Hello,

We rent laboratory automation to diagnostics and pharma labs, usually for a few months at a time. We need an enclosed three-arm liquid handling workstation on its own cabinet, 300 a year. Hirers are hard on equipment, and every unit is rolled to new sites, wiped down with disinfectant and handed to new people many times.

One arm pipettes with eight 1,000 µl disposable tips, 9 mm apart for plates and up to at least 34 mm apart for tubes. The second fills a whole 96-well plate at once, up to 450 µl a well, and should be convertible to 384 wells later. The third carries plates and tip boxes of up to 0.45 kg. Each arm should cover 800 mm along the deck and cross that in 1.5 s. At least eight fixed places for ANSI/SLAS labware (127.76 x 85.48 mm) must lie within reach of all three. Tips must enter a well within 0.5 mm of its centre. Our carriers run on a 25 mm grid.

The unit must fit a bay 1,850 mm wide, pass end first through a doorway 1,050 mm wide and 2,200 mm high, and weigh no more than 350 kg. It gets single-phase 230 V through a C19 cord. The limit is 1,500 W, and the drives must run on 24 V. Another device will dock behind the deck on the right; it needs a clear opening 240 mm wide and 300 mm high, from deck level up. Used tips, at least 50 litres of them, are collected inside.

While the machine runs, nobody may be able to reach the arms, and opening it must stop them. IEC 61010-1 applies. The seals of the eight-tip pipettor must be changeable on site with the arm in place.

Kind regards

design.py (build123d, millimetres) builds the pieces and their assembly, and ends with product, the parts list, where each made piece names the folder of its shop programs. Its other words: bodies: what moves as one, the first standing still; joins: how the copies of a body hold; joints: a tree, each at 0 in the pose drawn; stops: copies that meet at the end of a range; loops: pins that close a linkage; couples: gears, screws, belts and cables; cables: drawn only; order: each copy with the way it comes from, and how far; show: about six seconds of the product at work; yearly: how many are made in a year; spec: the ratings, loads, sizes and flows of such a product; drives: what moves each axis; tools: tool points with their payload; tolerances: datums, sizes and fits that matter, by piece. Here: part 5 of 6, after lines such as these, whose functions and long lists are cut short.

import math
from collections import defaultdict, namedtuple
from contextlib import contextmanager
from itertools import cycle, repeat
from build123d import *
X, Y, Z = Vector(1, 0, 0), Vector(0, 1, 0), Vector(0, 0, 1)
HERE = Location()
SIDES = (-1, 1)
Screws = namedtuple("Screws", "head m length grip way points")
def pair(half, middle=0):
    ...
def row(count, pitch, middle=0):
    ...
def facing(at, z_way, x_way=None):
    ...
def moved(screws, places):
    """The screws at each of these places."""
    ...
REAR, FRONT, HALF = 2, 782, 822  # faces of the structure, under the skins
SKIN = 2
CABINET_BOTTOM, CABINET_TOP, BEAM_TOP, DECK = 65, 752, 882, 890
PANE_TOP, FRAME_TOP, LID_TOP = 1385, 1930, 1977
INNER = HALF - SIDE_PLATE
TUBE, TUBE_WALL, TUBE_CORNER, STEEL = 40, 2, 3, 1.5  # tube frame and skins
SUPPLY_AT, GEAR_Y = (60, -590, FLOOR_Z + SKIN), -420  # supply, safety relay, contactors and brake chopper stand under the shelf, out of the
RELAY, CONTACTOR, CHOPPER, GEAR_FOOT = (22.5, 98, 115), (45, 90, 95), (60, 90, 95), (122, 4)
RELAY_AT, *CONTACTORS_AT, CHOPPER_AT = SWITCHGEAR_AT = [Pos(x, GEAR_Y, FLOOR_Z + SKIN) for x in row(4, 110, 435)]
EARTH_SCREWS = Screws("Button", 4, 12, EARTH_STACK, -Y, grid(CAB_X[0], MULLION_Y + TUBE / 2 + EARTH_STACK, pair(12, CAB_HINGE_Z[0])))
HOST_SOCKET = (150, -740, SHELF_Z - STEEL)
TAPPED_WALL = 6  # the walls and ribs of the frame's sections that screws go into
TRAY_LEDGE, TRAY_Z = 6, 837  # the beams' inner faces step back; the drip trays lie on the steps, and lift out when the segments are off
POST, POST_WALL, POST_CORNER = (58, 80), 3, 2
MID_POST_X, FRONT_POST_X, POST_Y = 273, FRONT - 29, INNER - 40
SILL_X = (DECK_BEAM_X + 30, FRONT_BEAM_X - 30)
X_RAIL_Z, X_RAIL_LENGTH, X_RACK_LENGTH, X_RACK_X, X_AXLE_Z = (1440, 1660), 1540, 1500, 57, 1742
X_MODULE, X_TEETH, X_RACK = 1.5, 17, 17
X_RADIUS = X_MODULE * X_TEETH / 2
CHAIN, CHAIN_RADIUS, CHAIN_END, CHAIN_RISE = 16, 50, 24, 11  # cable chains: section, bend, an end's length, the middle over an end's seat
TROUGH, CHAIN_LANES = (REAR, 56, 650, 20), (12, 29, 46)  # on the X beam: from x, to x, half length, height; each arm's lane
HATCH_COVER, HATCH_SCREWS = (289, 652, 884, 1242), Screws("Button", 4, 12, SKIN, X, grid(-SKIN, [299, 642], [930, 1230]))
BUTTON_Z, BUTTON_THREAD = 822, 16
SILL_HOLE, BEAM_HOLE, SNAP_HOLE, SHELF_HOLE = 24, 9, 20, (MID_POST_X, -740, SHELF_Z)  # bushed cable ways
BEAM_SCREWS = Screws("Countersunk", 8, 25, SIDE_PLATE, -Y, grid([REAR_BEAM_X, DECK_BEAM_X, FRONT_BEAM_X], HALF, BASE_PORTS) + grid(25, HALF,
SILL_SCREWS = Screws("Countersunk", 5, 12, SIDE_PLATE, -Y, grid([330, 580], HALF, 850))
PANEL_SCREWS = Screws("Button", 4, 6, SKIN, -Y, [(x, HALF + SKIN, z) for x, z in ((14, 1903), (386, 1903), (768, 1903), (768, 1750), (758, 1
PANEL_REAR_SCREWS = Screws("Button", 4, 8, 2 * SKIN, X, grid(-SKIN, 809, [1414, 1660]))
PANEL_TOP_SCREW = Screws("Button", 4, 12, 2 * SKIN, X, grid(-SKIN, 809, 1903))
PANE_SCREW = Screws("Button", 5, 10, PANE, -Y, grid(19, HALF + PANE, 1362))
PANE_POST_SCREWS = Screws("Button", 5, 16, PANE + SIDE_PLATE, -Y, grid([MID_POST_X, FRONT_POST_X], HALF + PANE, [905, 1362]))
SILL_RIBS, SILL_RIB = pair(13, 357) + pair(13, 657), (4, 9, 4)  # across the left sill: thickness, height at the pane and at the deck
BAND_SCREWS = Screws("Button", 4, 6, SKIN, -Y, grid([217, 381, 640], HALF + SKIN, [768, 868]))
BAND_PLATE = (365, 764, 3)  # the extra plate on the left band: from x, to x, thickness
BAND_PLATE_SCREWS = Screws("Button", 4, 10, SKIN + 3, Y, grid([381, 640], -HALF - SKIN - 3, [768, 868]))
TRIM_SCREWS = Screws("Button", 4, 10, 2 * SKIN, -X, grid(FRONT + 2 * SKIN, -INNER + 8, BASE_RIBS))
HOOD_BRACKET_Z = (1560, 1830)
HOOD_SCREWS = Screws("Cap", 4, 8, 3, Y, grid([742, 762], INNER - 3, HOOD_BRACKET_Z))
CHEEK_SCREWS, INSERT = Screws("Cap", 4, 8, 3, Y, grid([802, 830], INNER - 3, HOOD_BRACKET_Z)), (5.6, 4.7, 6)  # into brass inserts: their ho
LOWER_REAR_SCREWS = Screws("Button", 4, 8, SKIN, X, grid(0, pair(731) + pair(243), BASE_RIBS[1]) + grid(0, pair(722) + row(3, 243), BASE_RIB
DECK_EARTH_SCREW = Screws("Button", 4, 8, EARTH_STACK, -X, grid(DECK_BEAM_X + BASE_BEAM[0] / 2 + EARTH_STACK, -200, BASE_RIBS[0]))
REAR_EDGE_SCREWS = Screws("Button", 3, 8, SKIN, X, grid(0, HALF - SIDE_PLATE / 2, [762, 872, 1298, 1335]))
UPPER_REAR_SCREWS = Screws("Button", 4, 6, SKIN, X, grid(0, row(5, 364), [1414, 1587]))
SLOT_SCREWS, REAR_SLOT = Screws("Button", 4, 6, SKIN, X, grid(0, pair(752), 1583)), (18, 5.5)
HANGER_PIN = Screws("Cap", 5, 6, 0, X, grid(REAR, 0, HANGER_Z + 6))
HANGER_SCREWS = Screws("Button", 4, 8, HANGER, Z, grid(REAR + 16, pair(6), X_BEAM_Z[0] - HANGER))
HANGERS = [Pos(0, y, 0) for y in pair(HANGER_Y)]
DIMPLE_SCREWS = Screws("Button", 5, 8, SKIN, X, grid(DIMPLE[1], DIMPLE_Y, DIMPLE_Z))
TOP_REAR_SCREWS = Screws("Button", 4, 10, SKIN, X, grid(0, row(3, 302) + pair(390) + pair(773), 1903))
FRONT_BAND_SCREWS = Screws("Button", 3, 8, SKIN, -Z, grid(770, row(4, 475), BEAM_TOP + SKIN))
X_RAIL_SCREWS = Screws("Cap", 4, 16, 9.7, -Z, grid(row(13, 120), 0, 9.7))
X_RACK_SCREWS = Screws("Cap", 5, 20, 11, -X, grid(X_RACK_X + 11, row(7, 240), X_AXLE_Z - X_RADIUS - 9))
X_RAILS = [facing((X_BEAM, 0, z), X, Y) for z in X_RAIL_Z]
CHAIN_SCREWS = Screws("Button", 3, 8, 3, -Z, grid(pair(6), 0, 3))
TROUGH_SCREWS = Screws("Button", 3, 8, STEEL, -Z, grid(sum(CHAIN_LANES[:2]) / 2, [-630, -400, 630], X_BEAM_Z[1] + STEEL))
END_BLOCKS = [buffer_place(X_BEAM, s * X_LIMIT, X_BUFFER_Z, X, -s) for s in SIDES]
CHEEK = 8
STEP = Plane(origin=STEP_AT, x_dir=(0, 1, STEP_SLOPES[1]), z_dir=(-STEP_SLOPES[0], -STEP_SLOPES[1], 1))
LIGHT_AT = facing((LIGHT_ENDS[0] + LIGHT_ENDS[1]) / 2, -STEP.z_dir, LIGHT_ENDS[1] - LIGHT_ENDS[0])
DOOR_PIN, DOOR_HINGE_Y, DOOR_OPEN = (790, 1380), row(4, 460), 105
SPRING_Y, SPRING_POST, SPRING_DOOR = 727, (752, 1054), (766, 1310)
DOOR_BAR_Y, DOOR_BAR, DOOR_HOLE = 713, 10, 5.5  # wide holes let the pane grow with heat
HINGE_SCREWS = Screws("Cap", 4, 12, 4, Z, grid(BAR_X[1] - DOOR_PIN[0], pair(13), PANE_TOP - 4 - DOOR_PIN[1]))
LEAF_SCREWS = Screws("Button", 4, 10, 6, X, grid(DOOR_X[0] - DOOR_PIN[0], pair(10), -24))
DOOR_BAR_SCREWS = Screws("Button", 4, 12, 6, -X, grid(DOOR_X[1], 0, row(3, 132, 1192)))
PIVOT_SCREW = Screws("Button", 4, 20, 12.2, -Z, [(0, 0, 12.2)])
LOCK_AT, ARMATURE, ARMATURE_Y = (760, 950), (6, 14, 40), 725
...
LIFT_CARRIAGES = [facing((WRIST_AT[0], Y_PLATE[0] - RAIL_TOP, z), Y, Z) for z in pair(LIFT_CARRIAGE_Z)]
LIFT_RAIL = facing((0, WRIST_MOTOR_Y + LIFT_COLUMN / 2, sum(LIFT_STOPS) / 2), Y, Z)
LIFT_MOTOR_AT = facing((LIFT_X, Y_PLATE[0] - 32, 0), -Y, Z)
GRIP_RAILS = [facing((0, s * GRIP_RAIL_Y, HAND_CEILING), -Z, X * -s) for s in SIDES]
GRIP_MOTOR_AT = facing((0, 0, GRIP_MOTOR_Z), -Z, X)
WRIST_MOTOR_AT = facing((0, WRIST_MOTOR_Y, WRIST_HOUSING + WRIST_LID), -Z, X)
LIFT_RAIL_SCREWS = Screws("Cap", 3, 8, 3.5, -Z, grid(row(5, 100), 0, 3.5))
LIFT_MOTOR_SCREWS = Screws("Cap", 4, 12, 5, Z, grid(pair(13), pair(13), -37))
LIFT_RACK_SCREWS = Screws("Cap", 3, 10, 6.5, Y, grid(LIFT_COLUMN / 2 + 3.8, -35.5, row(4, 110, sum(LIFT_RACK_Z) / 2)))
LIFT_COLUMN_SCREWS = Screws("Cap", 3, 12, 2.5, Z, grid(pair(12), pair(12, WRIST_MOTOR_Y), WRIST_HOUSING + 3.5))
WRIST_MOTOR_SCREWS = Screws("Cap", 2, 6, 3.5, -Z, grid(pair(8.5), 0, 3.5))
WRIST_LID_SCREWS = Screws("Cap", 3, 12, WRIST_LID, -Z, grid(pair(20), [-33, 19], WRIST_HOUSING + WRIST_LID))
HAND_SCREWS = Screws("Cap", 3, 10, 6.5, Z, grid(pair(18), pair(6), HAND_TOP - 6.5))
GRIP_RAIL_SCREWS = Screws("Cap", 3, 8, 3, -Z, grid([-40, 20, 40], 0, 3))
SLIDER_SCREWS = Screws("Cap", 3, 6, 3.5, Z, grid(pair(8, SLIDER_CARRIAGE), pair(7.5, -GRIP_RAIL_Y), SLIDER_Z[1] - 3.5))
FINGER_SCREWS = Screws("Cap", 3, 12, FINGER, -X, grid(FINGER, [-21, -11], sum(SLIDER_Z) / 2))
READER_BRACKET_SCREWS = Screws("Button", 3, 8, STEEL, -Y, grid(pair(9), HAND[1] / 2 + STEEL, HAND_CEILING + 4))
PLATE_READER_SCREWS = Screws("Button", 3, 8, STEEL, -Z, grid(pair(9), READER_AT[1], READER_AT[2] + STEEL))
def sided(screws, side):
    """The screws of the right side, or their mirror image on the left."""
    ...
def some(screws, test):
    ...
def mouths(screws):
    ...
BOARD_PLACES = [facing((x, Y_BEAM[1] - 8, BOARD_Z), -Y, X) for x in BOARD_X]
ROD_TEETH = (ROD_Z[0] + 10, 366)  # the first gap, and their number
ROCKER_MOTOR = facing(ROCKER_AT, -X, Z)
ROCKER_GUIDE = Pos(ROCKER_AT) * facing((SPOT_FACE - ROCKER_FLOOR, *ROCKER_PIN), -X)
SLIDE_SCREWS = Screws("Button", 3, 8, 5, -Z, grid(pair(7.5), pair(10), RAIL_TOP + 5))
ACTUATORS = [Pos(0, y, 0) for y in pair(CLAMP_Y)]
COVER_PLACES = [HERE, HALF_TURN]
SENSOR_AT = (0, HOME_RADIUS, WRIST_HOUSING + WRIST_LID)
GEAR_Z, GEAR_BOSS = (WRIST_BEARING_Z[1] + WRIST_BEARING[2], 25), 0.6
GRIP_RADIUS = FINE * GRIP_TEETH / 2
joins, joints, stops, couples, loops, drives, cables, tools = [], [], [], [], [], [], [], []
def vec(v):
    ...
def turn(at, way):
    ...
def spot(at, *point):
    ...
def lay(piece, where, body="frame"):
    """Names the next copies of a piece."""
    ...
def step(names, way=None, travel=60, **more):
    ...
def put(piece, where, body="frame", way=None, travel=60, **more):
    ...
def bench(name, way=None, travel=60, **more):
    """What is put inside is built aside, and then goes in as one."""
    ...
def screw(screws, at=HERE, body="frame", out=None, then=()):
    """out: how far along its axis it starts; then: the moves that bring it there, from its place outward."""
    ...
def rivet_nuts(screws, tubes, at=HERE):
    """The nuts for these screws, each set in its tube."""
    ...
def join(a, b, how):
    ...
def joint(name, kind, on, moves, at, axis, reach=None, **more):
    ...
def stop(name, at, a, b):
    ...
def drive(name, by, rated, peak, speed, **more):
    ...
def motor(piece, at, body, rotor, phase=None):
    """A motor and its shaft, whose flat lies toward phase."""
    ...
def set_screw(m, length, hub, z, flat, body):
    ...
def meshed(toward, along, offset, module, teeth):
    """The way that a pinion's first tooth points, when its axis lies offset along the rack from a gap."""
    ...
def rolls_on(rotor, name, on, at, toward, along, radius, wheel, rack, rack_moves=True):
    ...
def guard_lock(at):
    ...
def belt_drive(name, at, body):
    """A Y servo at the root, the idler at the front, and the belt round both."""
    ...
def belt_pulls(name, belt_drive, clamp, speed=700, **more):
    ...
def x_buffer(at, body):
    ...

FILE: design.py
def tow(piece, end, at, body, way):
    """A tow arm with the moving end of its chain."""
    with bench(f"{body} tow arm", way):
        put(piece, at, body)
        put("Chain end", at * end, body, Z)
        screw(CHAIN_SCREWS, at * end, body)


def y_beam(arm, at, left, rails):
    """The carriage plate with its beam and Y rails."""
    plate, k = put(("Narrow" if left == NARROW else "Wide") + " carriage plate", at, arm), list(ARMS).index(arm)
    blocks = [at * c for c in x_carriages(left)]
    put("X carriage", blocks, arm, -X)
    screw(X_CARRIAGE_SCREWS, blocks, arm)
    put("Scale reader", at, arm, -X)
    screw(READER_SCREWS, at, arm)
    buffers = [x_buffer(at * place, arm) for place in arm_blocks(left)]
    tow(("Long", "Middle", "Short")[k] + " tow arm", X_TOW_ENDS[k], at, arm, X)
    screw(X_TOW_SCREWS, at, arm)
    join(put("Root dowel", [at * facing(Vector(p) - X * 8, X) for p in ROOT_DOWELS], arm, X, 15), plate, "press")
    put("Y beam", at, arm, X)
    screw(ROOT_SCREWS, at, arm)
    put("Y rail", [at * r for r in rails], arm, -Y)
    screw(Y_RAIL_SCREWS, [at * r for r in rails], arm)
    return plate, buffers


def standoffs(plate, at, body):
    feet = moved(BOARD_SCREWS, at)
    join(put("Standoff", [facing(Vector(p) + feet.way * (BOARD[2] + 8), -feet.way) for p in feet.points], body, feet.way, 12), plate, "press")


def fit_boards(board, at, body):
    put(board, at, body, turn(at[0], Z), 8)
    screw(BOARD_SCREWS, at, body)


def arm_boards(at, arm, slots):
    with bench(f"{arm} boards", Y):
        standoffs(put("Board carrier", at, arm), [at * p for p in BOARD_PLACES], arm)
        fit_boards("Driver board", [at * BOARD_PLACES[k] for k in slots], arm)
        put("Chain end", at * Y_CHAIN_END, arm, Z)
        screw(CHAIN_SCREWS, at * Y_CHAIN_END, arm)
        put("Chain nut", [facing(p - Z * STEEL, -Z) for p in mouths(moved(CHAIN_SCREWS, at * Y_CHAIN_END))], arm, -Z, 5)
    screw(CARRIER_SCREWS, at, arm)


def build_main_board():
    with bench("main board", Z):
        standoffs(put("Main carrier", MAIN_CARRIER), MAIN_CARRIER * BOARD_PLACES[1], "frame")
    screw(MAIN_CARRIER_SCREWS, MAIN_CARRIER)
    fit_boards("Main board", [MAIN_CARRIER * BOARD_PLACES[1]], "frame")


def close_arm(arm, at, left):
    cap = put(("Narrow" if left == NARROW else "Wide") + " arm front", at, arm, X)
    screw(CAP_SCREWS, at, arm)
    put("Arm cover", at, arm, Y)
    put("Arm cover", at * Pos(0, left + Y_BEAM[1], 2 * COVER_Z) * Rot(180, 0, 0), arm, -Y)
    for screws in both_cover_screws(left):
        screw(screws, at, arm)
    return cap


def x_drive(arm, at, rack):
    name, rotor = f"{arm} X", f"{arm} X pinion"
    with bench(f"{arm} X drive", path=[[30, 0, 0], [0, -14, 0], [0, 0, 250]]):
        y = (at * X_MOTOR).position.Y
        by, shaft = motor("X servo", at * X_MOTOR, arm, rotor, meshed(-Z, Y, y, X_MODULE, X_TEETH))
        step(by)
        wheel = put("X pinion", shaft * Pos(0, 0, 15), rotor, -X)
        set_screw(4, 5, shaft, 11, 3.5, rotor)
    screw(X_MOTOR_SCREWS, at * X_MOTOR, arm, 150, [Y * -40, Z * 200])
    rolls_on(rotor, name, arm, shaft.position, -Z, Y, X_RADIUS, wheel, rack, False)
    drive(name, by, 130, 300, 1000)


def all_channels(name, value):
    return {f"{name} {n + 1}": value for n in range(CHANNELS)}


def build_pump(n, at):
    """A channel's rod with the pump at its foot."""
    rod, plunger, rotor = f"rod {n}", f"plunger {n}", f"pump screw {n}"
    holder = put("Tip holder", at, rod)
    rack = put("Z rod", at, rod, Z, 10)
    screw(ROD_SCREW, at, rod, 45)
    put("Plunger seal", at * Pos(0, 0, BARREL_TOP + SPIGOT[1] + 0.6), rod, -Z, 15)
    with bench(f"barrel {n}", -Z, 15):
        put("Barrel", at, rod)
        put("Barrel seal", at * Pos(0, 0, BARREL_GLAND), rod, in_place="opened")
    with bench(f"port tube {n}", Y, 30):
        put("Port tube", at * facing(PORT_AT, Y), rod)
        put("Port seal", [at * facing(PORT_AT, Y) * Pos(0, 0, z) for z in PORT_GLANDS], rod, in_place="opened")
    put("Level sensor", at, rod, Y, 10)
    screw(SENSOR_SCREW, at, rod)
    with bench(f"cone {n}", -Z, 10):
        cone = put("Channel cone", at, rod)
        put("Cone seal", at * Pos(0, 0, CONE + CONE_RELIEF / 2), rod, in_place="opened")
        join(put("Cone filter", at * Pos(0, 0, CONE + CONE_STUD[1] - CONE_FILTER[1]), rod, Z, 6), cone, "press")
    drive_at = at * Pos(0, PUMP_Y, HOLDER_TOP)
    case, spindle, nut = lay("Pump motor", drive_at, rod) + lay("Pump screw", drive_at, rotor) + lay("Pump nut", drive_at, plunger)
    step([case, spindle, nut], -Z, 75)
    with bench(plunger, Z, 100):
        yoke = put("Plunger yoke", at, plunger)
        join([nut, put("Plunger", at, plunger, -Z, 10)], yoke, "press")
    joint(plunger, "slide", rod, plunger, spot(at, 0, 0, HOLDER_TOP), Z, (0, PUMP_STROKE))
    joint(rotor, "hinge", rod, rotor, drive_at.position, Z)
    couples.append({"follows": rotor, "drive": plunger, "ratio": -360, "between": [spindle, nut], "unit": True})
    stop(plunger, 0, yoke, holder)
    stop(plunger, PUMP_STROKE, nut, spindle)
    drive(plunger, [case, spindle], 9, 18, 50)
    tools.append({"on": cone, "at": vec(at.position), "payload_kg": 0.005})
    return rack


def build_channel(n, at):
    body, rod, rotor, name = f"channel {n}", f"rod {n}", f"Z pinion {n}", f"channel Z {n}"
    k, side = (n - 1, at) if n <= 4 else (CHANNELS - n, at * FLIP)
    pump_at = Pos(at.position.X, at.position.Y + TIP_Y, CONE_Z)
    put("Blade " + "ABCD"[k], side, body)
    put("Carriage", at * facing((7.5 + BLADE_SCREW_X * turn(side, X).X, 0, BLADE_RAILS[(n - 1) % 4]), -Y, X), body, Y)
    screw(blade_screws(k), side, body)
    centre, axis = (side * z_motor(k)).position, turn(side, -X)
    by, shaft = motor("Small motor", side * z_motor(k), body, rotor, meshed(Y, Z, centre.Z - CONE_Z - ROD_TEETH[0], FINE, Z_TEETH))
    step(by, -axis)
    screw(SMALL_MOTOR_SCREWS, side * z_motor(k), body)
    hub = shaft * Pos(0, 0, 7.2) * Rot(180, 0, 0)
    guides = [put("Rod guide", end, body, turn(end, Z)) for end in (at, at * FLIP)]
    for end, clamped in ((at, n == 1), (at * FLIP, n == CHANNELS)):
        if clamped:
            clamp = put("Channel belt clamp", end, body, turn(end, Z))
        screw(CLAMP_SCREWS if clamped else GUIDE_SCREWS, end, body)
    with bench(f"pump and rod {n}", -Z, 620):
        rack = build_pump(n, pump_at)
    pins = put("Stop pin", [pump_at * facing((-4, ROD_Y - TIP_Y, z), X) for z in ROD_PINS], rod, X, 12)
    join(pins, rack, "press")
    wheel = put("Z pinion", hub, rotor, axis, 15)
    set_screw(2.5, 3, hub, -2.3, 1.3, rotor)
    reach = [z - CONE_Z for z in CONE_TRAVEL]
    joint(name, "slide", body, rod, spot(at, 0, ROD_Y, 0), Z, reach)
    stop(name, reach[0], pins[1], guides[0])
    stop(name, reach[1], pins[0], guides[1])
    rolls_on(rotor, name, body, centre, Y, Z, FINE * Z_TEETH / 2, wheel, rack)
    drive(name, by, 20, 40, 400, brake=True)
    if n in (1, CHANNELS):
        put("Buffer post", side * BUFFER_POST_AT, body, axis, 10)
        return clamp, put("Y buffer", side * BUFFER_POST_AT * Pos(0, 0, BUFFER_POST), body, axis, 10)


def build_rocker(at):
    """With the lip swung in, the channels rise one after another, and each leaves its tip under it."""
    with bench("rocker", -X):
        bracket = put("Rocker bracket", at, "channel 1")
        by, shaft = motor("Small motor", at * ROCKER_MOTOR, "channel 1", "rocker", -Y)
        step(by, X)
        screw(ROCKER_MOTOR_SCREWS, at * ROCKER_MOTOR, "channel 1")
        join(put("Rocker bush", at * ROCKER_MOTOR * Pos(0, 0, ROCKER_FLOOR), "channel 1", -X, 15), bracket, "press")
        pivot = at * Pos(ROCKER_AT)
        rocker = put("Eject rocker", pivot, "rocker", -X)
        set_screw(2.5, 5, shaft, 3 - ROCKER_X[1], 1.3, "rocker")
        guide = put("Long shoulder screw", at * ROCKER_GUIDE, "channel 1", -X, 20)
        put("Eject bar", pivot, "rocker", -Y)
        screw(EJECT_SCREWS, pivot, "rocker")
    screw(ROCKER_BRACKET_SCREWS, at, "channel 1")
    joint("eject", "hinge", "channel 1", "rocker", pivot.position, X, (0, ROCKER_SWING), after=all_channels("channel Z", EJECT_Z - CONE_Z))
    for end in (0, ROCKER_SWING):
        stop("eject", end, rocker, guide)
    drive("eject", by, 0.2, 0.4, 90, brake=True)


def build_lever(spots):
    pins = [here * facing((0, BOSS_Y[0], z), -Y) for here, z in zip(spots, Z_MOTOR_Z)]
    along, middles = Vector(TIP_PITCH, 0, -LEVER_STEP).normalized(), [p.position - Y * SHORT_SHOULDER / 2 for p in pins]
    put("Spread lever", facing(pins[LEVER_PIVOT - 1].position - Y * LEVER_PLAY, -Y, along), "lever", -Y, 20)
    joint("lever", "hinge", f"channel {LEVER_PIVOT}", "lever", middles[LEVER_PIVOT - 1], -Y)
    for n, (at, middle) in enumerate(zip(pins, middles), 1):
        put("Short shoulder screw", at, f"channel {n}", -Y, 12)
        if n != LEVER_PIVOT:
            loops.append({"between": ["lever", f"channel {n}"], "type": "slot", "at": vec(middle), "axis": vec(Y), "along": vec(along)})


def build_pipettor(at):
    arm = "pipettor"
    plate, buffers = y_beam(arm, at, NARROW, Y_RAILS)
    spots, ends = [at * Pos(FIRST_CHANNEL + k * TIP_PITCH, 0, 0) for k in range(CHANNELS)], []
    for k, here in enumerate(spots):
        with bench(f"channel {k + 1}", X, 450):
            ends.append(build_channel(k + 1, here))
            if k == 0:
                build_rocker(here)
                tow("Y tow arm", Y_TOW_END, here * Pos(CLAMP_REACH, 0, 0), "channel 1", Z)
                screw(Y_TOW_SCREWS, here * Pos(CLAMP_REACH, 0, 0), "channel 1")
        if 0 < k < CHANNELS - 1:
            joint(f"place {k + 1}", "slide", "channel 1", f"channel {k + 1}", spot(here, 0, -RAIL_TOP, BLADE_RAILS[k % 4]), X, (0, k * (WIDEST_PITCH - TIP_PITCH)))
    build_lever(spots)
    (first_clamp, rear), (last_clamp, front) = ends[0], ends[-1]
    for name, side, end, clamp, body in (("pipettor Y", at, spots[0], first_clamp, "channel 1"), ("spread", at * UNDERSIDE, spots[-1] * FLIP, last_clamp, f"channel {CHANNELS}")):
        belt_pulls(name, belt_drive(name, side, arm), clamp, **({"speed": 200, "with": "pipettor Y"} if name == "spread" else {}))
        put("Belt jaw", end * Pos(CLAMP_REACH, 0, 0), body, turn(end, Z))
        screw(JAW_SCREWS, end * Pos(CLAMP_REACH, 0, 0), body)
    arm_boards(at, arm, (0, 1, 2))
    cap = close_arm(arm, at, NARROW)
    reach, spread = [x - FIRST_CHANNEL for x in CHANNEL_TRAVEL], (CHANNELS - 1) * (WIDEST_PITCH - TIP_PITCH)
    joint("pipettor Y", "slide", arm, "channel 1", spot(spots[0], 0, -RAIL_TOP, BLADE_RAILS[0]), X, reach)
    joint("spread", "slide", "channel 1", f"channel {CHANNELS}", spot(spots[-1], 0, -RAIL_TOP, BLADE_RAILS[3]), X, (0, spread))
    stop("pipettor Y", reach[0], rear, plate)
    stop("pipettor Y", reach[1], front, cap)
    return buffers

def y_slide(arm, at, left, x, edges, build):
    """The head arm and the gripper arm: a Z unit that rides on the two outer rails."""
    name, body, here = f"{arm} Y", f"{arm} slide", at * Pos(x, 0, 0)
    plate, buffers = y_beam(arm, at, left, Y_RAILS[::3])
    with bench(f"{arm} Z unit", X, 700):
        build(here, body)
        rear, front = (put("Y buffer", here * facing((edge, sum(Y_PLATE) / 2, 0), X * s), body, X * s, 10) for s, edge in zip(SIDES, edges))
    tow("Y tow arm", Y_TOW_END, here, body, Y)
    clamp = put("Belt block", here, body, Z)
    belt_pulls(name, belt_drive(name, at, arm), clamp)
    put("Belt jaw", here, body, Z)
    screw(BLOCK_SCREWS, here, body)
    arm_boards(at, arm, (0,))
    cap = close_arm(arm, at, left)
    reach = [Y_BUFFER[1] - edges[0] - x, Y_BEAM[0] - Y_BUFFER[1] - edges[1] - x]
    joint(name, "slide", arm, body, spot(here, 0, -RAIL_TOP, 0), X, reach)
    stop(name, reach[0], rear, plate)
    stop(name, reach[1], front, cap)
    return buffers


def y_plate(piece, at, body, carriages):
    plate = put(piece, at, body)
    put("Carriage", [at * c for c in carriages], body, Y)
    screw(CARRIAGE_SCREWS, [at * c for c in carriages], body)
    return plate


def build_head(at):
    body = "head"
    cylinders = put("Cylinder block", at, body)
    put("Seal mat", at * Pos(0, 0, BLOCK_TOP - SEAL_RECESS[2]), body, Z, 5)
    seal_plate = put("Seal plate", at, body, Z)
    screw(SEAL_SCREWS, at, body)
    put("Head post", [at * Pos(x, y, BLOCK_TOP) for x, y in HEAD_POSTS], body, Z)
    with bench("piston pack", Z, 90):
        plate = put("Piston plate", at, "pistons")
        join(put("Piston", [at * Pos(x, y, PISTON_SEAT) for x, y in PISTONS], "pistons", Z), plate, "press")
        put("Ejector pin", [at * Pos(p) for p in EJECTORS], "pistons", Z, 80)
        driver = put("Drive plate", at, "pistons", Z)
        screw(PISTON_PLATE_SCREWS, at, "pistons")
        bushes = put("Post bush", [at * Pos(x, y, PISTON_SEAT + DRIVE_PLATE) for x, y in HEAD_POSTS], "pistons", Z)
        join(bushes, driver, "press")
    with bench("head top", Z, 150):
        top = put("Head top", at, body)
        plunger = lay("Plunger motor", at, body) + lay("Plunger screw", at, "pistons")
        step(plunger, Z, 80)
        screw(PLUNGER_MOTOR_SCREWS, at, body)
        sides = [at * a for a in ACTUATORS]
        for side in sides:
            actuator = lay("Clamp actuator", side, body) + lay("Clamp rod", side, "adapter")
            step(actuator, -Z)
        screw(ACTUATOR_SCREWS, sides, body)
        column = put("Head column", at, body, Z, 80)
        screw(COLUMN_SCREWS, at, body)
    screw(POST_TOP_SCREWS, at, body)
    with bench("adapter", -Z):
        frame = put("Clamp frame", at, "adapter")
        join(put("Adapter pin", [at * Pos(x, y, ADAPTER_BOTTOM - 5) for x, y in ADAPTER_PINS], "adapter", Z), frame, "press")
        adapter = put("Adapter", at, "adapter", Z)
        join(adapter, frame, "rests")
        join(put("Tip cone", [at * Pos(x, y, ADAPTER_BOTTOM - CONE) for x, y in CONES], "adapter", -Z, 10), adapter, "press")
        join(put("Adapter gasket", at, "adapter", Z), adapter, "glue")
        stripper = put("Stripper plate", at, "stripper", -Z, 20)
        hangers = put("Shoulder screw", [at * Pos(p) for p in STRIPPER_SCREWS], "stripper", Z, 25)
    screw(CLAMP_FRAME_SCREWS, sides, "adapter")
    for half in COVER_PLACES:
        put("Head cover", at * half, body, turn(half, X), 80)
        for screws in HEAD_COVER_SCREWS:
            screw(screws, at * half, body)
    put("Head grip", at, body, X)
    screw(GRIP_SCREWS, at, body)
    put("Nut block", at, body, Y)
    for screws in NUT_BLOCK_SCREWS:
        screw(screws, at, body)
    put("Carriage", [at * s for s in HEAD_SLIDES], body, Y)
    screw(SLIDE_SCREWS, [at * s for s in HEAD_SLIDES], body)
    joint("head plunger", "slide", body, "pistons", spot(at, 0, 0, PISTON_SEAT), Z, (-STRIP_STROKE, HEAD_STROKE))
    stop("head plunger", -STRIP_STROKE, plate, seal_plate)
    stop("head plunger", HEAD_STROKE, bushes[0], top)
    drive("head plunger", plunger, 900, 2000, 30)
    joint("adapter clamp", "slide", body, "adapter", spot(at, 0, CLAMP_Y, -60), Z, (-CLAMP_STROKE, 0))
    stop("adapter clamp", 0, adapter, cylinders)
    stop("adapter clamp", -CLAMP_STROKE, *actuator[::-1])
    drive("adapter clamp", actuator, 1600, 1900, 5, brake=True)  # two actuators of 800 N, whose screws lock themselves in place of a brake
    joint("stripper", "slide", "adapter", "stripper", spot(at, *STRIPPER_SCREWS[0]), Z, (0, STRIP_STROKE), holds_by="load")
    stop("stripper", 0, hangers[0], adapter)
    stop("stripper", STRIP_STROKE, stripper, adapter)
    tools.append({"on": adapter, "at": spot(at, 0, 0, ADAPTER_BOTTOM - CONE), "payload_kg": 0.1})
    return column


OVER_RACK = {"pipettor X": -230, "head arm X": -570}  # where the head has room to come right down
OVER_TROUGHS = {"head arm X": -100, "gripper X": -226, "gripper Y": -141}  # where the fingers come down to the deck, either side of a trough holder


def build_head_z(at, body):
    plate = y_plate("Head plate", at, body, HEAD_CARRIAGES)
    join(put("Bracket dowel", [at * Pos(p) * Pos(0, 0, -8) for p in BRACKET_DOWELS], body, Z, 15), plate, "press")
    put("Head rail", [at * r for r in HEAD_RAILS], body, -Y)
    screw(HEAD_RAIL_SCREWS, [at * r for r in HEAD_RAILS], body)
    head_at, axis = Pos(at.position.X, at.position.Y + HEAD_CENTRE, HEAD_TOP), at * Pos(0, BALL_SCREW_Y, 0)
    with bench("head", -Z, 350):
        column = build_head(head_at)
    spindle, nut = lay("Ball screw", axis, "ball screw") + lay("Ball nut", head_at * Pos(0, BALL_SCREW_Y - HEAD_CENTRE, 0), "head")
    step([spindle, nut], Z, 450)
    screw(NUT_SCREWS, head_at, "head")
    bracket = put("Bearing bracket", at, body, Z, 80)
    screw(BRACKET_SCREWS, at, body)
    for z in (BRACKET_TOP - 16, BRACKET_TOP - 8):
        inner, outer = lay("Screw bearing inner", axis * Pos(0, 0, z), "ball screw") + lay("Screw bearing outer", axis * Pos(0, 0, z), body)
        step([inner, outer], Z)
        join(inner, spindle, "press")
    put("Bearing nut", axis * Pos(0, 0, BRACKET_TOP), "ball screw", Z)
    put("Motor plate", at, body, Z)
    screw(MOTOR_PLATE_SCREWS, at, body)
    by, shaft = motor("Head servo", at * HEAD_MOTOR_AT, body, "head rotor")
    step(by, -Z, 40)
    screw(HEAD_MOTOR_SCREWS, at * HEAD_MOTOR_AT, body)
    pulleys, level = [], 23.5
    for hub, rotor in ((axis * Pos(0, 0, BRACKET_TOP + level), "ball screw"), (shaft * Pos(0, 0, level), "head rotor")):
        pulleys.append(put("Pulley", hub, rotor, Z))
        set_screw(4, 4, hub, -10, 3.5, rotor)
        joint(rotor, "hinge", body, rotor, hub.position, Z)
    belt = put("Head belt", hub * Rot(0, 0, 90), body, in_place="wound")
    reach = [z - HEAD_TOP for z in HEAD_TRAVEL]
    joint("head Z", "slide", body, "head", spot(head_at, 0, COLUMN_Y[1], sum(SLIDE_Z) / 2), Z, reach, after=OVER_RACK)
    stop("head Z", reach[0], nut, spindle)
    stop("head Z", reach[1], column, bracket)
    couples.append({"follows": "ball screw", "drive": "head Z", "ratio": -360 / BALL_LEAD, "between": [spindle, nut], "unit": True})
    couples.append({"follows": "head rotor", "drive": "ball screw", "between": pulleys[::-1], "belt": belt})
    drive("head Z", by, 360, 1080, 250, brake=True)


def build_hand(at):
    """The gripper's body with its two fingers."""
    body, rotor, half, sliders, fingers = "hand", "grip pinion", OPENING / 2 + PAD, [], []
    with bench(body, -Z):
        shell = put("Gripper body", at, body)
        by, shaft = motor("Small motor", at * GRIP_MOTOR_AT, body, rotor, -Y)
        step(by, Z)
        screw(SMALL_MOTOR_SCREWS, at * GRIP_MOTOR_AT, body)
    screw(HAND_SCREWS, at, body, 45)
    hub = shaft * Pos(0, 0, GRIP_PINION_AT)
    wheel = put("Grip pinion", hub, rotor, -Z)
    screw(Screws("Set", 2.5, 2.5, 0, -X, [(1.3 + 2.5, 0, -GRIP_HUB[1] / 2)]), hub, rotor, HAND[1] / 2)
    for name, side in (("front finger", at), ("rear finger", at * HALF_TURN)):
        end, rail = side * Pos(half, 0, 0), side * GRIP_RAILS[0]
        step(lay("Grip rail", rail, body) + lay("Grip carriage", rail * Pos(half + SLIDER_CARRIAGE, 0, 0), name), -Z)
        screw(GRIP_RAIL_SCREWS, rail, body)
        sliders.append(put("Finger slider", end, name, -Z))
        screw(SLIDER_SCREWS, end, name)
    for name, side, s in (("front finger", at, 1), ("rear finger", at * HALF_TURN, -1)):
        fingers.append(put("Finger", at * Pos(s * (half + FINGER / 2) - FINGER / 2, 0, 0), name, X * s))
        screw(FINGER_SCREWS, side * Pos(half, 0, 0), name)
        for pad, y in zip(("Finger pad", "Heel pad"), pair(PAD_SPAN / 2, GRIP_POINT)):
            join(put(pad, at * facing((s * half, y, FINGER_DROP + 5.5), X * -s, Y), name, X * -s, 20), fingers[-1], "glue")
    with bench("plate reader", Y, 20):
        put("Reader bracket", at, body)
        put("Plate reader", at, body, -Z)
        screw(PLATE_READER_SCREWS, at, body)
    screw(READER_BRACKET_SCREWS, at, body)
    reach = [(w - OPENING) / 2 for w in OPENINGS]
    for name, moves, s, slider, finger in (("grip", "front finger", 1, sliders[0], fingers[1]), ("grip opposite", "rear finger", -1, sliders[1], fingers[0])):
        joint(name, "slide", body, moves, spot(at, 0, -s * GRIP_RAIL_Y, SLIDER_Z[1]), X * s, reach)
        stop(name, reach[0], slider, finger)
        stop(name, reach[1], slider, shell)
    rolls_on(rotor, "grip", body, shaft.position, -Y, X, GRIP_RADIUS, wheel, sliders[0])
    couples.append({"follows": "grip opposite", "drive": rotor, "ratio": round(math.radians(GRIP_RADIUS), 6), "between": [sliders[1], wheel]})
    drive("grip", by, 40, 80, 50, brake=True)  # both fingers together
    tools.append({"on": fingers[0], "at": spot(at, 0, GRIP_POINT, FINGER_DROP + 5), "payload_kg": 0.45})


def lift_stop(at, z):
    seat = at * facing((0, WRIST_MOTOR_Y + LIFT_COLUMN / 2, z), Y)
    core, sleeve = lay("Stop core", seat, "column") + lay("Stop", seat * Pos(0, 0, STOP_COLLAR[1]), "column")
    step([core, sleeve], Y, 8)
    return sleeve


def build_wrist(at):
    body, rotor = "column", "wrist pinion"
    housing = put("Wrist housing", at, body)
    seats = [at * Pos(0, 0, z) for z in WRIST_BEARING_Z]
    inners, outers = lay("Wrist bearing inner", seats, "hand"), lay("Wrist bearing outer", seats, body)
    # The lower bearing is pressed onto the shaft by its inner ring, and into the housing by a split shim between the flange and its outer ring.
    # The upper one is pressed by both rings at once, so that no force passes through the balls.
    with bench("wrist shaft", -Z):
        shaft = put("Wrist shaft", at, "hand")
        step([inners[0], outers[0]], Z)
    step([inners[1], outers[1]], Z)
    join(outers, housing, "press")
    wheel = put("Wrist gear", at * Rot(0, 0, -90), "hand", Z)
    join([*inners, wheel], shaft, "press")
    join(put("Home magnet", at * Pos(0, HOME_RADIUS, GEAR_Z[1] - 1), "hand", Z, 15), wheel, "glue")
    with bench("wrist drive", Z):
        put("Wrist lid", at, body)
        by, spindle = motor("Wrist motor", at * WRIST_MOTOR_AT, body, rotor, turn(Rot(0, 0, 180 / WRIST_TEETH[1]), Y))
        step(by, Z)
        screw(WRIST_MOTOR_SCREWS, at * WRIST_MOTOR_AT, body)
        small = put("Wrist pinion", spindle * Pos(0, 0, 11.7), rotor, -Z)
        set_screw(2.5, 3, spindle, 9.2, 1.5, rotor)
        put("Lift column", at, body, Z, 80)
        screw(LIFT_COLUMN_SCREWS, at, body)
    screw(WRIST_LID_SCREWS, at, body)
    put("Home sensor", at * Pos(SENSOR_AT), body, Z, 15)
    build_hand(at)
    put("Lift rail", at * LIFT_RAIL, body, Y)
    screw(LIFT_RAIL_SCREWS, at * LIFT_RAIL, body)
    rack = put("Lift rack", at, body, -Y)
    screw(LIFT_RACK_SCREWS, at, body)
    joint("wrist", "hinge", body, "hand", at.position, Z, (-180, 180))
    joint(rotor, "hinge", body, rotor, spindle.position, Z)
    couples.append({"follows": rotor, "drive": "wrist", "ratio": -WRIST_TEETH[0] / WRIST_TEETH[1], "between": [small, wheel]})
    drive("wrist", by, 0.6, 1.2, 180)
    return rack, lift_stop(at, LIFT_STOPS[0])


def build_gripper_z(at, body):
    y_plate("Gripper plate", at, body, GRIPPER_CARRIAGES)
    blocks = put("Carriage", [at * c for c in LIFT_CARRIAGES], body, -Y)
    screw(CARRIAGE_SCREWS, [at * c for c in LIFT_CARRIAGES], body)
    wrist_at, rotor = Pos(at.position.X + WRIST_AT[0], at.position.Y + WRIST_AT[1], WRIST_Z), "lift pinion"
    with bench("column", -Z, 450):
        rack, low = build_wrist(wrist_at)
    high = lift_stop(wrist_at, LIFT_STOPS[1])
    by, shaft = motor("Lift servo", at * LIFT_MOTOR_AT, body, rotor, meshed(-X, Z, ARM_Z - WRIST_Z - LIFT_RACK_Z[0], LIFT_MODULE, LIFT_TEETH))
    step(by, X)
    screw(LIFT_MOTOR_SCREWS, at * LIFT_MOTOR_AT, body)
    hub = shaft * Pos(0, 0, 14) * Rot(180, 0, 0)
    wheel = put("Lift pinion", hub, rotor, -Y)
    set_screw(4, 4, hub, -4, 3.5, rotor)
    reach = [z - WRIST_Z for z in WRIST_TRAVEL]
    joint("gripper Z", "slide", body, "column", spot(at, WRIST_AT[0], Y_PLATE[0] - RAIL_TOP, 0), Z, reach, after=OVER_TROUGHS)
    stop("gripper Z", reach[0], high, blocks[1])
    stop("gripper Z", reach[1], low, blocks[0])
    rolls_on(rotor, "gripper Z", body, shaft.position, -X, Z, LIFT_MODULE * LIFT_TEETH / 2, wheel, rack)
    drive("gripper Z", by, 70, 180, 400, brake=True)


def build_gantry():
    put("X beam", HERE, way=-Y, travel=100)
    screw(some(BEAM_SCREWS, lambda x, y, z: z > PANE_TOP))
    put("X rail", X_RAILS, way=X)
    screw(X_RAIL_SCREWS, X_RAILS)
    rack = put("X rack", HERE, way=X)
    screw(X_RACK_SCREWS)
    join(put("Scale tape", HERE, way=X), "X beam-1", "glue")
    put("Chain trough", HERE, way=Z)
    screw(TROUGH_SCREWS)
    put("Chain end", X_CHAIN_ENDS, way=Z)
    screw(X_CHAIN_SCREWS)
    right, buffers = x_buffer(END_BLOCKS[1], "frame"), {}
    for arm, build in (("gripper", lambda at: y_slide("gripper", at, NARROW, GRIPPER_X, GRIPPER_EDGES, build_gripper_z)),
                       ("head arm", lambda at: y_slide("head arm", at, WIDE, HEAD_X, pair(HEAD_PLATE[0]), build_head_z)), ("pipettor", build_pipettor)):
        with bench(arm, -Y, ARMS[arm][0] + 900):
            buffers[arm] = build(ARM_AT[arm])
        x_drive(arm, ARM_AT[arm], rack)
    in_line, names = [x_buffer(END_BLOCKS[0], "frame"), *[b for arm in ARMS for b in buffers[arm]], right], [f"{arm} X" for arm in ARMS]
    reach = [[end - y for end in x_travel(k)] for k, (y, left) in enumerate(ARMS.values())]
    for k, arm in enumerate(ARMS):
        aside = {**all_channels("channel Z", CHANNELS_UP), "head Z": HEAD_TRAVEL[1] - HEAD_TOP, **{names[j]: reach[j][j > k] for j in range(len(ARMS)) if j != k}}
        joint(names[k], "slide", "frame", arm, (ARM_ROOT - ARM_PLATE, ARMS[arm][0], X_RAIL_Z[1]), Y, reach[k], after=aside)
        stop(names[k], reach[k][0], in_line[2 * k + 1], in_line[2 * k])
        stop(names[k], reach[k][1], in_line[2 * k + 2], in_line[2 * k + 3])


# ---------------------------------------------------------------- frame, deck and skins
def build_side(s, test):
    """The posts are TIG stitch welded to the side frame, and the ribs to the left sill, before they are coated."""
    hand = "Left" if s < 0 else "Right"
    with bench(f"{hand.lower()} side", Y * s, 100):
        frame = put(f"{hand} side frame", HERE)
        join(put("Mid post", Pos(MID_POST_X, s * POST_Y, 0) * Rot(0, 0, 90 - 90 * s), way=Y * -s), frame, "weld")
        join(put(f"{hand} front post", Pos(FRONT_POST_X, s * POST_Y, 0), way=Y * -s), frame, "weld")
        if s < 0:
            with bench("ribbed sill", Y, 100):
                sill = put("Sill", Pos(0, -POST_Y, 0))
                join(put("Sill rib", [Pos(x, -POST_Y, BEAM_TOP) for x in SILL_RIBS], way=Z), sill, "weld")
                join(put("Sill bush", facing((MID_POST_X, -POST_Y, BEAM_TOP - POST[0]), -Z), way=-Z, travel=65), sill, "press")
        else:
            put("Sill", Pos(0, POST_Y, 0), way=-Y, travel=100)
        screw(sided(SILL_SCREWS, s))
    screw(some(sided(BEAM_SCREWS, s), test))


def fit_nests(kind, at):
    sites, scanner = [at * Pos(x, NEST_Y[kind], DECK) for x in SITES], at * Pos(SCANNER_X, SCANNER_Y[kind], DECK)
    put("Segment rib", at, way=-Z)
    screw(RIB_SCREWS, at)
    if kind == "High":
        put("Nest riser", sites, way=Z)
        screw(RISER_SCREWS, sites)
        sites = [p * Pos(0, 0, HIGH_NEST - LOW_NEST) for p in sites]
    nests = put("Nest", sites, way=Z)
    screw(NEST_SCREWS, sites)
    step(lay("Tube scanner", scanner) + lay("Scanner window", scanner), Z)
    screw(SCANNER_SCREWS, scanner)
    loads = [("Tip box", k) for k in BOX_SITES[kind]] + [("Microplate", PLATE_SITE)] * (kind == "High")
    return [(piece, sites[k] * Pos(0, 0, LOW_NEST), nests[k]) for piece, k in loads]


def fit_rack(at):
    bays = [at * bay for bay in RACK_BAYS]
    plate = put("Rack plate", at, way=Z)
    put("Rack frame", bays, way=Z)
    screw(RACK_SCREWS, bays)
    return [("Microplate", bays[0] * Rot(0, 0, 90), plate)] * (at.position.Y > 0)


def fit_waste(kind, at):
    mouth, holders = at * Pos(CHUTE_X, 0, DECK), [at * Pos(x, 0, DECK) for x in HOLDER_X]
    with bench(f"{kind.lower()} chute", Z, 200):
        flange = put("Chute flange" if kind == "Waste" else "Head chute flange", mouth)
        join(put("Waste chute" if kind == "Waste" else "Head chute", mouth, way=Z, travel=200), flange, "weld")
    screw(CHUTE_SCREWS, mouth)
    put("Trough holder", holders, way=Z)
    screw(HOLDER_SCREWS, holders)


def fit_out(kind, at):
    """What is screwed to a segment. Gives the labware that is set on it later: piece, place, and what it stands on."""
    if kind in REFLECTORS:
        put("Reflector post", at * REFLECTORS[kind], way=Z)
        screw(REFLECTOR_SCREWS, at * REFLECTORS[kind])
    if kind in ("Waste", "Head waste"):
        fit_waste(kind, at)
    if kind == "Side":
        put("Side comb", at * SIDE_COMB, way=Z)
        screw(SIDE_COMB_SCREWS, at * SIDE_COMB)
    return fit_nests(kind, at) if kind in BOX_SITES else fit_rack(at) if kind == "Rack" else []

def build_deck(beams):
    trays = [put(piece, Pos(sum(SILL_X) / 2, y, TRAY_Z), way=Z, travel=80) for piece, y in zip(("Long tray", "Short tray", "Short tray"), TRAY_Y)]
    for k, beam in enumerate(beams):
        join(trays, beam, "rests")
        join(put("Deck pin", [Pos(p) * Pos(0, 0, -TAPPED_WALL) for p in DECK_PINS[k::2]], way=Z, travel=15), beam, "press")
    put("Rear extension", HERE, way=Z)
    screw(EXTENSION_SCREWS)
    put("Guide comb", REAR_COMBS, way=Z)
    screw(COMB_SCREWS, REAR_COMBS)
    labware = []
    for at, (kind, _) in zip(SEGMENTS_AT, LAYOUT):
        with bench(f"segment at {at.position.Y:g}", Z, 200):
            put(f"{kind} segment", at)
            labware += fit_out(kind, at)
        screw(SEGMENT_SCREWS, at, out=180)
    for piece, at, under in labware:
        join(put(piece, at, way=Z, travel=120), under, "rests")


def build_skins():
    put("Panel hanger", HANGERS, way=-X)
    screw(HANGER_SCREWS, HANGERS, out=70, then=[X * -150])
    screw(HANGER_PIN, HANGERS)
    guard_lock(HATCH_LOCK)
    panel = put("Lower rear panel", HERE, way=-X)
    for screws in (LOWER_REAR_SCREWS, REAR_EDGE_SCREWS, sided(REAR_EDGE_SCREWS, -1)):
        screw(screws)
    rivet_nuts(HATCH_SCREWS, repeat(panel))
    with bench("hatch cover", -X):
        put("Hatch cover", HERE)
        put("Lock armature", HATCH_LOCK * LOCK_HOME, way=X)
        screw(HATCH_CATCH_SCREWS, HATCH_LOCK)
    screw(HATCH_SCREWS)
    put("Upper rear panel", HERE, way=-X)
    put("Rear top strip", HERE, way=-X)
    for screws in (UPPER_REAR_SCREWS, SLOT_SCREWS, DIMPLE_SCREWS, TOP_REAR_SCREWS):
        screw(screws)
    for s, hand in zip(SIDES, ("Left", "Right")):
        put(f"{hand} upper panel", HERE, way=Y * s)
        put(f"{hand} side band", HERE, way=Y * s, travel=100)
        put(f"{hand} side pane", HERE, way=Y * s, travel=100)
        for screws in (PANEL_SCREWS, PANEL_REAR_SCREWS, PANEL_TOP_SCREW, PANE_SCREW, PANE_POST_SCREWS, some(BAND_SCREWS, lambda x, y, z: s > 0 or x < BAND_PLATE[0])):
            screw(sided(screws, s))
    put("Band plate", HERE, way=-Y)
    screw(BAND_PLATE_SCREWS)
    put("Corner trim", HERE, way=X)
    screw(TRIM_SCREWS)
    hinge, screen = lay("Screen hinge", Pos(SCREEN_PIN)) + lay("Touchscreen", Pos(SCREEN_PIN), "screen")
    step([hinge, screen], X)
    screw(SCREEN_SCREWS)
    joint("screen", "hinge", "frame", "screen", SCREEN_PIN, -Y, (0, SCREEN_OPEN), holds_by=[hinge, screen])
    stop("screen", 0, screen, hinge)
    stop("screen", SCREEN_OPEN, screen, hinge)


def build_door():
    with bench("front band", X):
        put("Front band", HERE)
        put("Power button", facing((FRONT + SKIN, 0, BUTTON_Z), X), way=X)
        put("Button nut", facing((FRONT, 0, BUTTON_Z), -X), way=-X)
    screw(FRONT_BAND_SCREWS)
    for s in SIDES:
        lock = put("Door lock", Pos(0, s * (INNER - POST[1] - 8) - 8, 0), way=X)
        screw(sided(LOCK_SCREWS, s))
    hinges = [Pos(DOOR_PIN[0], y, DOOR_PIN[1]) for y in DOOR_HINGE_Y]
    along = (Vector(SPRING_POST[0], 0, SPRING_POST[1]) - Vector(SPRING_DOOR[0], 0, SPRING_DOOR[1])).normalized()
    with bench("door", X, 80):
        pane = put("Door", HERE, "door")
        join(put("Door guard", HERE, "door", -X), pane, "glue")
        for at in hinges:
            step(lay("Door hinge leaf", at) + lay("Door hinge flap", at, "door"), Z)
        screw(LEAF_SCREWS, hinges, "door")
        bars = [Pos(0, y, 0) for y in pair(DOOR_BAR_Y)]
        put("Door bar", bars, "door", -X)
        screw(DOOR_BAR_SCREWS, bars, "door")
        catches = [Pos(0, y, 0) for y in pair(ARMATURE_Y)]
        armatures = put("Lock armature", catches, "door", -X)
        screw(ARMATURE_SCREWS, catches, "door")
        lowers = [facing((SPRING_POST[0], s * (INNER - POST[1]), SPRING_POST[1]), Y * -s) for s in SIDES]
        for s, hand, lower in zip(SIDES, ("left", "right"), lowers):
            tube, rod = f"{hand} spring", f"{hand} spring rod"
            at, eye = facing((SPRING_DOOR[0], s * SPRING_Y, SPRING_DOOR[1]), Y, along), facing((SPRING_DOOR[0], s * (DOOR_BAR_Y + DOOR_BAR / 2), SPRING_DOOR[1]), Y * s)
            put("Spring pivot", eye, "door", Y * s)
            spring = lay("Gas spring tube", at, tube) + lay("Gas spring rod", at, rod)
            step(spring, Y * s)
            screw(PIVOT_SCREW, eye, "door")
            put("Spring pivot", lower, way=Y * s)
            joint(rod, "hinge", "frame", rod, at.position + along * SPRING_SHUT, Y)
            joint(tube, "slide", rod, tube, at.position + along * 100, -along, (SPRING_SHORTEST - SPRING_SHUT, SPRING_OPEN - SPRING_SHUT))
            loops.append({"between": [tube, "door"], "at": [SPRING_DOOR[0], s * SPRING_Y, SPRING_DOOR[1]], "axis": vec(Y)})
    screw(HINGE_SCREWS, hinges)
    for lower in lowers:
        screw(PIVOT_SCREW, lower, out=45)
    # The gas springs hold the door up with 1 to 3 N m to spare, and past their dead centre hold it shut with 4 N m.
    joint("door", "hinge", "frame", "door", (DOOR_PIN[0], 0, DOOR_PIN[1]), -Y, (0, DOOR_OPEN), holds_by=spring)
    stop("door", 0, armatures[1], lock)
    stop("door", DOOR_OPEN, *spring)


def build_hood():
    with bench("hood", X, 200):
        hood = put("Hood", HERE)
        join(put("Visor", HERE, way=-X), hood, "glue")
        join(put("Hood field", HERE, way=X), hood, "glue")
        join(put("Status light", LIGHT_AT, way=-STEP.z_dir + X, travel=20), hood, "glue")
        for s, hand in zip(SIDES, ("Left", "Right")):
            with bench(f"{hand.lower()} cheek", Y * s):
                end = put(f"{hand} cheek", Pos(0, s * (INNER + CHEEK / 2), 0))
                join(put("Cheek insert", [facing(p, Y * s) for p in mouths(sided(CHEEK_SCREWS, s))], way=Y * -s, travel=15), end, "press")
                put("Hood bracket", [Pos(0, (s - 1) * (INNER - 1.5), z) for z in HOOD_BRACKET_Z], way=Y * -s)
                screw(sided(CHEEK_SCREWS, s))
            join(end, hood, "glue")  # solvent cement, ABS to ABS
    for s in SIDES:
        screw(sided(HOOD_SCREWS, s))


# ---------------------------------------------------------------- cables
# The Z slides are fed by hanging loops, each long enough for its stroke. Every lead has all the cores of its socket.
def cable(d, *legs):
    """Each leg is a body, a place, and the corners that the cable goes round there; a fourth number is that corner's radius."""
    corners = [(body, (at * Pos(tuple(p)[:3])).position, tuple(p)[3:]) for body, at, *points in legs for p in points]
    runs = [b[1] - a[1] for a, b in zip(corners, corners[1:])]
    through = []
    for k, ((body, p, radius), before, after) in enumerate(zip(corners, [None] + runs, runs + [None])):
        if before is None or after is None or before.get_angle(after) < 3:
            points = [(p, before if after is None else after)]
        else:
            bend = min(before.length / (1 if k == 1 else 2), after.length / (1 if k == len(runs) - 1 else 2), *(radius or [4 * d + 6]))
            points = [(p + run.normalized() * s * bend, run) for s, run in zip(SIDES, (before, after))]
        for point, run in points:
            if not through or math.dist(through[-1][1], point) > 0.1:
                through.append([body, vec(point), vec(run.normalized())])
    cables.append({"d": d, "finish": "black rubber", "through": through})


def plug(body, board, socket, way=(0, 0, 10)):
    return body, board, socket, Vector(socket) + way


def end_plug(body, board, socket, run):
    """A cable leaves a socket at a board's end along the socket's axis; the first 13 of its run are the plug."""
    x, y, z = socket
    return plug(body, board, (math.copysign(BOARD[0] / 2 + 2, x), y, z), (math.copysign(run, x), 0, 0))


def onward(arm, board):
    """From the contacts in the front socket round to the Y chain."""
    x, y, z = end_plug(arm, board, BUS_OUT, 35)[-1]
    return arm, board, (BUS_OUT[0] + 10, y, z), (x, y, z), (x, y + 45, z + 15)


def back(leg):
    return *leg[:2], *leg[:1:-1]


def chain(fixed, moving, spare):
    """Lays a chain between two end links, each a body and a place. Gives the way of a lead through it, by its offset across and inward."""
    half, ahead = CHAIN_END / 2, (fixed[1].inverse() * moving[1]).position.X
    middle = (spare + ahead) / 2 + half

    def way(across=0, inward=0, ends=-half):
        r, z = CHAIN_RADIUS - inward, CHAIN_RISE + inward
        return (*fixed, (ends, across, z), (middle + r, across, z, r), (middle + r, across, z + 2 * r, r)), (*moving, (ends, across, CHAIN_RISE - inward))

    cable(CHAIN, *way(ends=half))
    return way


def wire_supply(board):
    """The drives' rail passes both contactors. It climbs the left mid post beside the safety relay's cable and the host's."""
    plus, minus, tap, earth = [Vector(SUPPLY_AT) + (x, 292, 20) for x in (88, 71, 55, 38)]
    relay, first, second, chopper = [at * Pos(0, 0, size[2]) for at, size in zip(SWITCHGEAR_AT, (RELAY, CONTACTOR, CONTACTOR, CHOPPER))]
    onto = lambda top, x, y, rise: ("frame", top, (x, y, rise), (x, y, 0))

    def up_from_the_floor(d, start, offset, socket):
        hole = Vector(SHELF_HOLE) + offset
        cable(d, start, ("frame", HERE, hole - Z * 130, hole + Z * 200), back(down_the_post(*offset)), back(plug("frame", board, socket, (0, 0, 45))))

    cable(7, ("frame", HERE, plus, plus + Y * 45, plus + (0, 45, 120)), onto(first, 0, 35, 45))
    cable(7, back(onto(first, 0, -35, 45)), onto(second, 0, -35, 45))
    up_from_the_floor(7, back(onto(second, 0, 35, 90)), (-3.6, 3.6), MAIN_TERMINALS[0])
    up_from_the_floor(7, ("frame", HERE, minus, minus + Y * 45, minus + (0, 45, 170)), (-3.6, -3.6), MAIN_TERMINALS[1])
    # The brake chopper lies across the rail on the drives' side of the contactors.
    cable(5, back(onto(second, 12, 35, 40)), onto(chopper, -15, 35, 40))
    cable(5, ("frame", HERE, minus - Z * 7, minus + (0, 32, -7), (chopper.position.X + 15, minus.Y + 32, minus.Z - 7), (chopper.position.X + 15, minus.Y + 32, chopper.position.Z + 40)), onto(chopper, 15, 35, 40))
    cable(5, ("frame", HERE, tap, tap + Y * 25, tap + (0, 25, 140)), onto(relay, 0, 35, 45))
    for y, contactor, rise in ((-12, first, 20), (12, second, 55)):
        cable(4, back(onto(relay, 0, y, rise)), onto(contactor, -15, y, rise + RELAY[2] - CONTACTOR[2]))
    up_from_the_floor(8, back(onto(relay, 0, -35, 60)), (3.2, 0), CONTROL_SOCKET)
    # The locks of the cabinet's doors and of the hatch follow one another in the stop chain. Their leads run over the bins.
    rears, hatch = [(at * LOCK_BACK).position for at in CAB_LOCKS], (HATCH_LOCK * LOCK_BACK).position
    into = lambda p, dy, rise=28: (p + (-15, dy, rise), p + (-15, dy, 0), p + (0, dy, 0))
    riser, front, top = relay.position.X, rears[0].X - 15, rears[0].Z + 40
    cable(4, back(onto(relay, 0, -23, 75)), ("frame", HERE, (riser, -240, relay.position.Z + 75), (riser, -240, top), (front, -240, top), *into(rears[0], -6, 40)))
    for a, b in zip(rears, rears[1:]):
        cable(4, ("frame", HERE, *into(a, 6)[::-1], *into(b, -6)))
    cable(4, ("frame", HERE, *into(rears[-1], 6)[::-1], (front, hatch.Y, top - 12), (HATCH_LEAD[0], hatch.Y, top - 12), (HATCH_LEAD[0], hatch.Y, hatch.Z, 8), hatch))
    host = Vector(HOST_SOCKET)
    cable(4, plug("frame", board, USB_SOCKET, (0, 0, 30)), down_the_post(1.5, -8.3), ("frame", HERE, (230, -770, 700), host + Z * 100, host + Z * 22))
    low, high = [Vector(p) + (17, 1.3, 0) for p in EARTH_SCREWS.points]
    deck = Vector(DECK_EARTH_SCREW.points[0]) + (1.3, 0, -17)
    cable(3.5, ("frame", HERE, earth, earth + Y * 25, (earth.X, low.Y, low.Z), low))
    cable(3.5, ("frame", HERE, high, high + X * 20, (70, -220, 260), (deck.X, deck.Y, 700), deck))


def down_the_post(dx, dy):
    x, y = MID_POST_X + dx, dy - POST_Y
    return "frame", HERE, (150, y, 1770 + 3 * dx), (x, y, 1600), (x, y, 785)


def wire_frame():
    board = MAIN_CARRIER * BOARD_PLACES[1]
    small = [plug("frame", board, socket, (0, 0, 30)) for socket in SMALL_SOCKETS]
    wire_supply(board)
    under = lambda y: ((400, -700, 785), (680, -600, 785), (680, y - 40, 785))  # the drip trays, and beside the chutes
    into_beam = lambda y, x: ("frame", HERE, *under(y), (694, y, 785), (708, y, BUTTON_Z, 12), (x, y, BUTTON_Z))
    left, right = SEGMENT_Y["Waste"], SEGMENT_Y["Head waste"]
    # A scanner's lead comes up in front of a chute, and goes on over the drip tray.
    scanner = lambda dx, gap, kind: [(x + dx, y, z) for x, y, zs in ((SCANNER_LEAD_X, gap, (790, 860)), (SCANNER_X, SEGMENT_Y[kind] + SCANNER_Y[kind], (860, DECK))) for z in zs]
    cable(4, small[0], down_the_post(7, -5.5), into_beam(SCREEN_PIN[1], FRONT + SKIN), ("screen", Pos(SCREEN_PIN), (-1, 0, BUTTON_Z - SCREEN_PIN[2] + 4)))
    cable(4, small[1], down_the_post(7, 5.5), into_beam(0, FRONT - 22))
    cable(4, small[2], down_the_post(1.5, 8.3), ("frame", HERE, *under(left), *scanner(-2.5, left, "High")))
    cable(4, ("frame", HERE, *scanner(2.5, left, "High")[::-1], *scanner(0, right, "Tip")))
    to_front = lambda k: ((90, -760, 1885 + 5 * k), (700, -770, 1885 + 5 * k))
    across = lambda k: ((755, -700, 1885 + 5 * k), (755, 700, 1885 + 5 * k))
    for k, s in enumerate(SIDES):
        y, (x, z) = s * POST_Y, LOCK_AT
        cable(4, small[3 + k], ("frame", HERE, *to_front(k), *across(k)[:2 * k], (745, y, 1800), (745, y, PANE_TOP), (x, y, z + 40), (x, y - s * 25, z), (x, s * (INNER - POST[1]), z)))
    cable(3, small[5], ("frame", HERE, *to_front(2), *across(2), (750, 740, 1840), (800, 730, 1740), LIGHT_AT.position + STEP.z_dir * 25, LIGHT_AT.position))
    for k, (arm, at) in enumerate(ARM_AT.items()):
        way, socket = chain(("frame", X_CHAIN_ENDS[k]), (arm, at * X_TOW_ENDS[k]), X_CHAIN_SPARE), (board * Pos(ARM_SOCKETS[k])).position
        (lane, _, floor), (x, _, z) = X_CHAIN_ENDS[k].position + Z * CHAIN_RISE, X_TOW_ENDS[k].position + Z * CHAIN_RISE
        cable(10, ("frame", HERE, socket, socket + (20, 15, -20), (lane + 3, socket.Y + 60, floor), (lane, -TROUGH[2] + 40, floor)), *way(),
              (arm, at, (x, -76, z), (-8, -76, 295), (-8, 20, 283), (138, 20, 283), (138, 20, 215)), back(end_plug(arm, at * BOARD_PLACES[0], BUS_IN, 45)))


def wire_arm(arm, slide, x):
    """The X and Y servos, and the scale's read head. Gives the board's place, and the way from a plug through the Y chain to the slide at x."""
    at = ARM_AT[arm]
    board, (_, y, z) = at * BOARD_PLACES[0], X_MOTOR_AT
    cable(6, end_plug(arm, board, SERVO_SOCKETS[0], 31), (arm, at, (152, y, z), (125, y, z)))
    cable(5, end_plug(arm, board, SERVO_SOCKETS[1], 22), (arm, at, (140, 2, 166), (110, 2, 166), (80, BELT_Y, 200), (PULLEY_X + 16, BELT_Y, 200)))
    cable(3, (arm, at, (-20, -35, 22), (-20, -58, 95), (3, -58, 95), (3, -58, 205), (8, -50, z), (8, y - 18, z)))
    through = chain((arm, at * Y_CHAIN_END), (slide, at * Pos(x, 0, 0) * Y_TOW_END), Y_CHAIN_SPARE)

    def way(start, across, inward):
        mouth, y, z = Y_CHAIN_END.position.X - CHAIN_END, across / 2 - 4, CARRIER_TOP + CHAIN_RISE + inward
        return start, (arm, at, (mouth - 45, y, z - 40), (mouth - 45, y, z), (mouth, Y_LANE + across, z)), *through(across, inward)

    return board, way


def off_the_chain(x, y, across, inward):
    """Behind the moving end of a Y chain a lead turns over the tow arm, to the slide's side."""
    z = Y_TOW_END.position.Z + CHAIN_RISE - inward
    return (x - across, Y_LANE + across, z), (x - across, y, z + 6)


def wire_pipettor():
    arm, first = "pipettor", "channel 1"
    at, lead = ARM_AT[arm], ARM_AT[arm] * Pos(FIRST_CHANNEL, 0, 0)
    _, way = wire_arm(arm, first, FIRST_CHANNEL + CLAMP_REACH)
    boards = [at * p for p in BOARD_PLACES]
    for a, b in zip(boards, boards[1:]):
        cable(8, end_plug(arm, a, BUS_OUT, 13), back(end_plug(arm, b, BUS_IN, 13)))
    cable(5, end_plug(arm, boards[1], SERVO_SOCKETS[1], 20), (arm, at, (305, -4, 160), (260, -4, 130), (150, -4, 125), (60, -6, 140), (5, -11.5, 140), (5, -11.5, -120), (PULLEY_X, -25, -160), (PULLEY_X, -25, -200), (PULLEY_X, BELT_Y - 16, -200)))
    sockets = [plug(arm, board, socket, (0, 0, 16)) for board in boards for both in zip(GEAR_SOCKETS, PUMP_SOCKETS) for socket in both]
    lanes = [(across, inward) for inward in row(4, 2.2) for across in row(5, 2.2)]
    for k in range(CHANNELS):
        here, s, z, y = lead * Pos(k * TIP_PITCH, 0, 0), 1 if k < 4 else -1, Z_MOTOR_Z[k], -79 - 1.8 * k
        down, bight, rod = 10 - 25 * s, z - 12 * (k + 1), f"rod {k + 1}"
        cable(2, *way(sockets[2 * k], *lanes[2 * k]), (first, lead, *off_the_chain(-15, -76, *lanes[2 * k]), (down, y, 260), (down, y, bight)),
              (f"channel {k + 1}", here, (s * SMALL_MOTOR, y, bight), (s * SMALL_MOTOR, y, z), (s * SMALL_MOTOR, Z_MOTOR_Y - 8, z)))
        # The pump's lead hangs behind the rods, and lies in its rod's groove down to the sensor; it goes on in the holder's flank.
        pump, y = Pos(here.position.X, here.position.Y + TIP_Y, CONE_Z), -15.5 - 1.6 * k
        groove, flank, top, under = ROD_Y - TIP_Y + (ROD[1] - ROD_GROOVE) / 2, BLADE / 2 - 0.55, ROD_Z[1] + 12, HOLDER_TOP - PUMP_LEDGE - PUMP_MOTOR[1]
        cable(1.5, *way(sockets[2 * k + 1], *lanes[2 * k + 1]), (first, lead, *off_the_chain(-15, y, *lanes[2 * k + 1]), (-15, y, 135)), (f"channel {k + 1}", here, (0, y, 135)),
              (rod, pump, (0, y - TIP_Y, top), (0, groove, top), (0, groove, HOLDER_TOP + 20), (0, 33, HOLDER_TOP + 5), (0, 33, SENSOR_Z[1])))
        cable(1, (rod, pump, (flank, SENSOR_Y[0], LEAD_Z), (flank, -7.5, LEAD_Z, 3), (flank, -7.5, under - 7), (0, PUMP_Y, under - 7), (0, PUMP_Y, under)))
    (x, y, z), last = ROCKER_AT, 2 * CHANNELS
    cable(2, *way(sockets[last], *lanes[last]), (first, lead, *off_the_chain(-15, -76, *lanes[last]), (x + 85, -93.5, 260), (x + 85, -93.5, z + 40), (x + 85, y, z), (x + SMALL_MOTOR, y, z)))
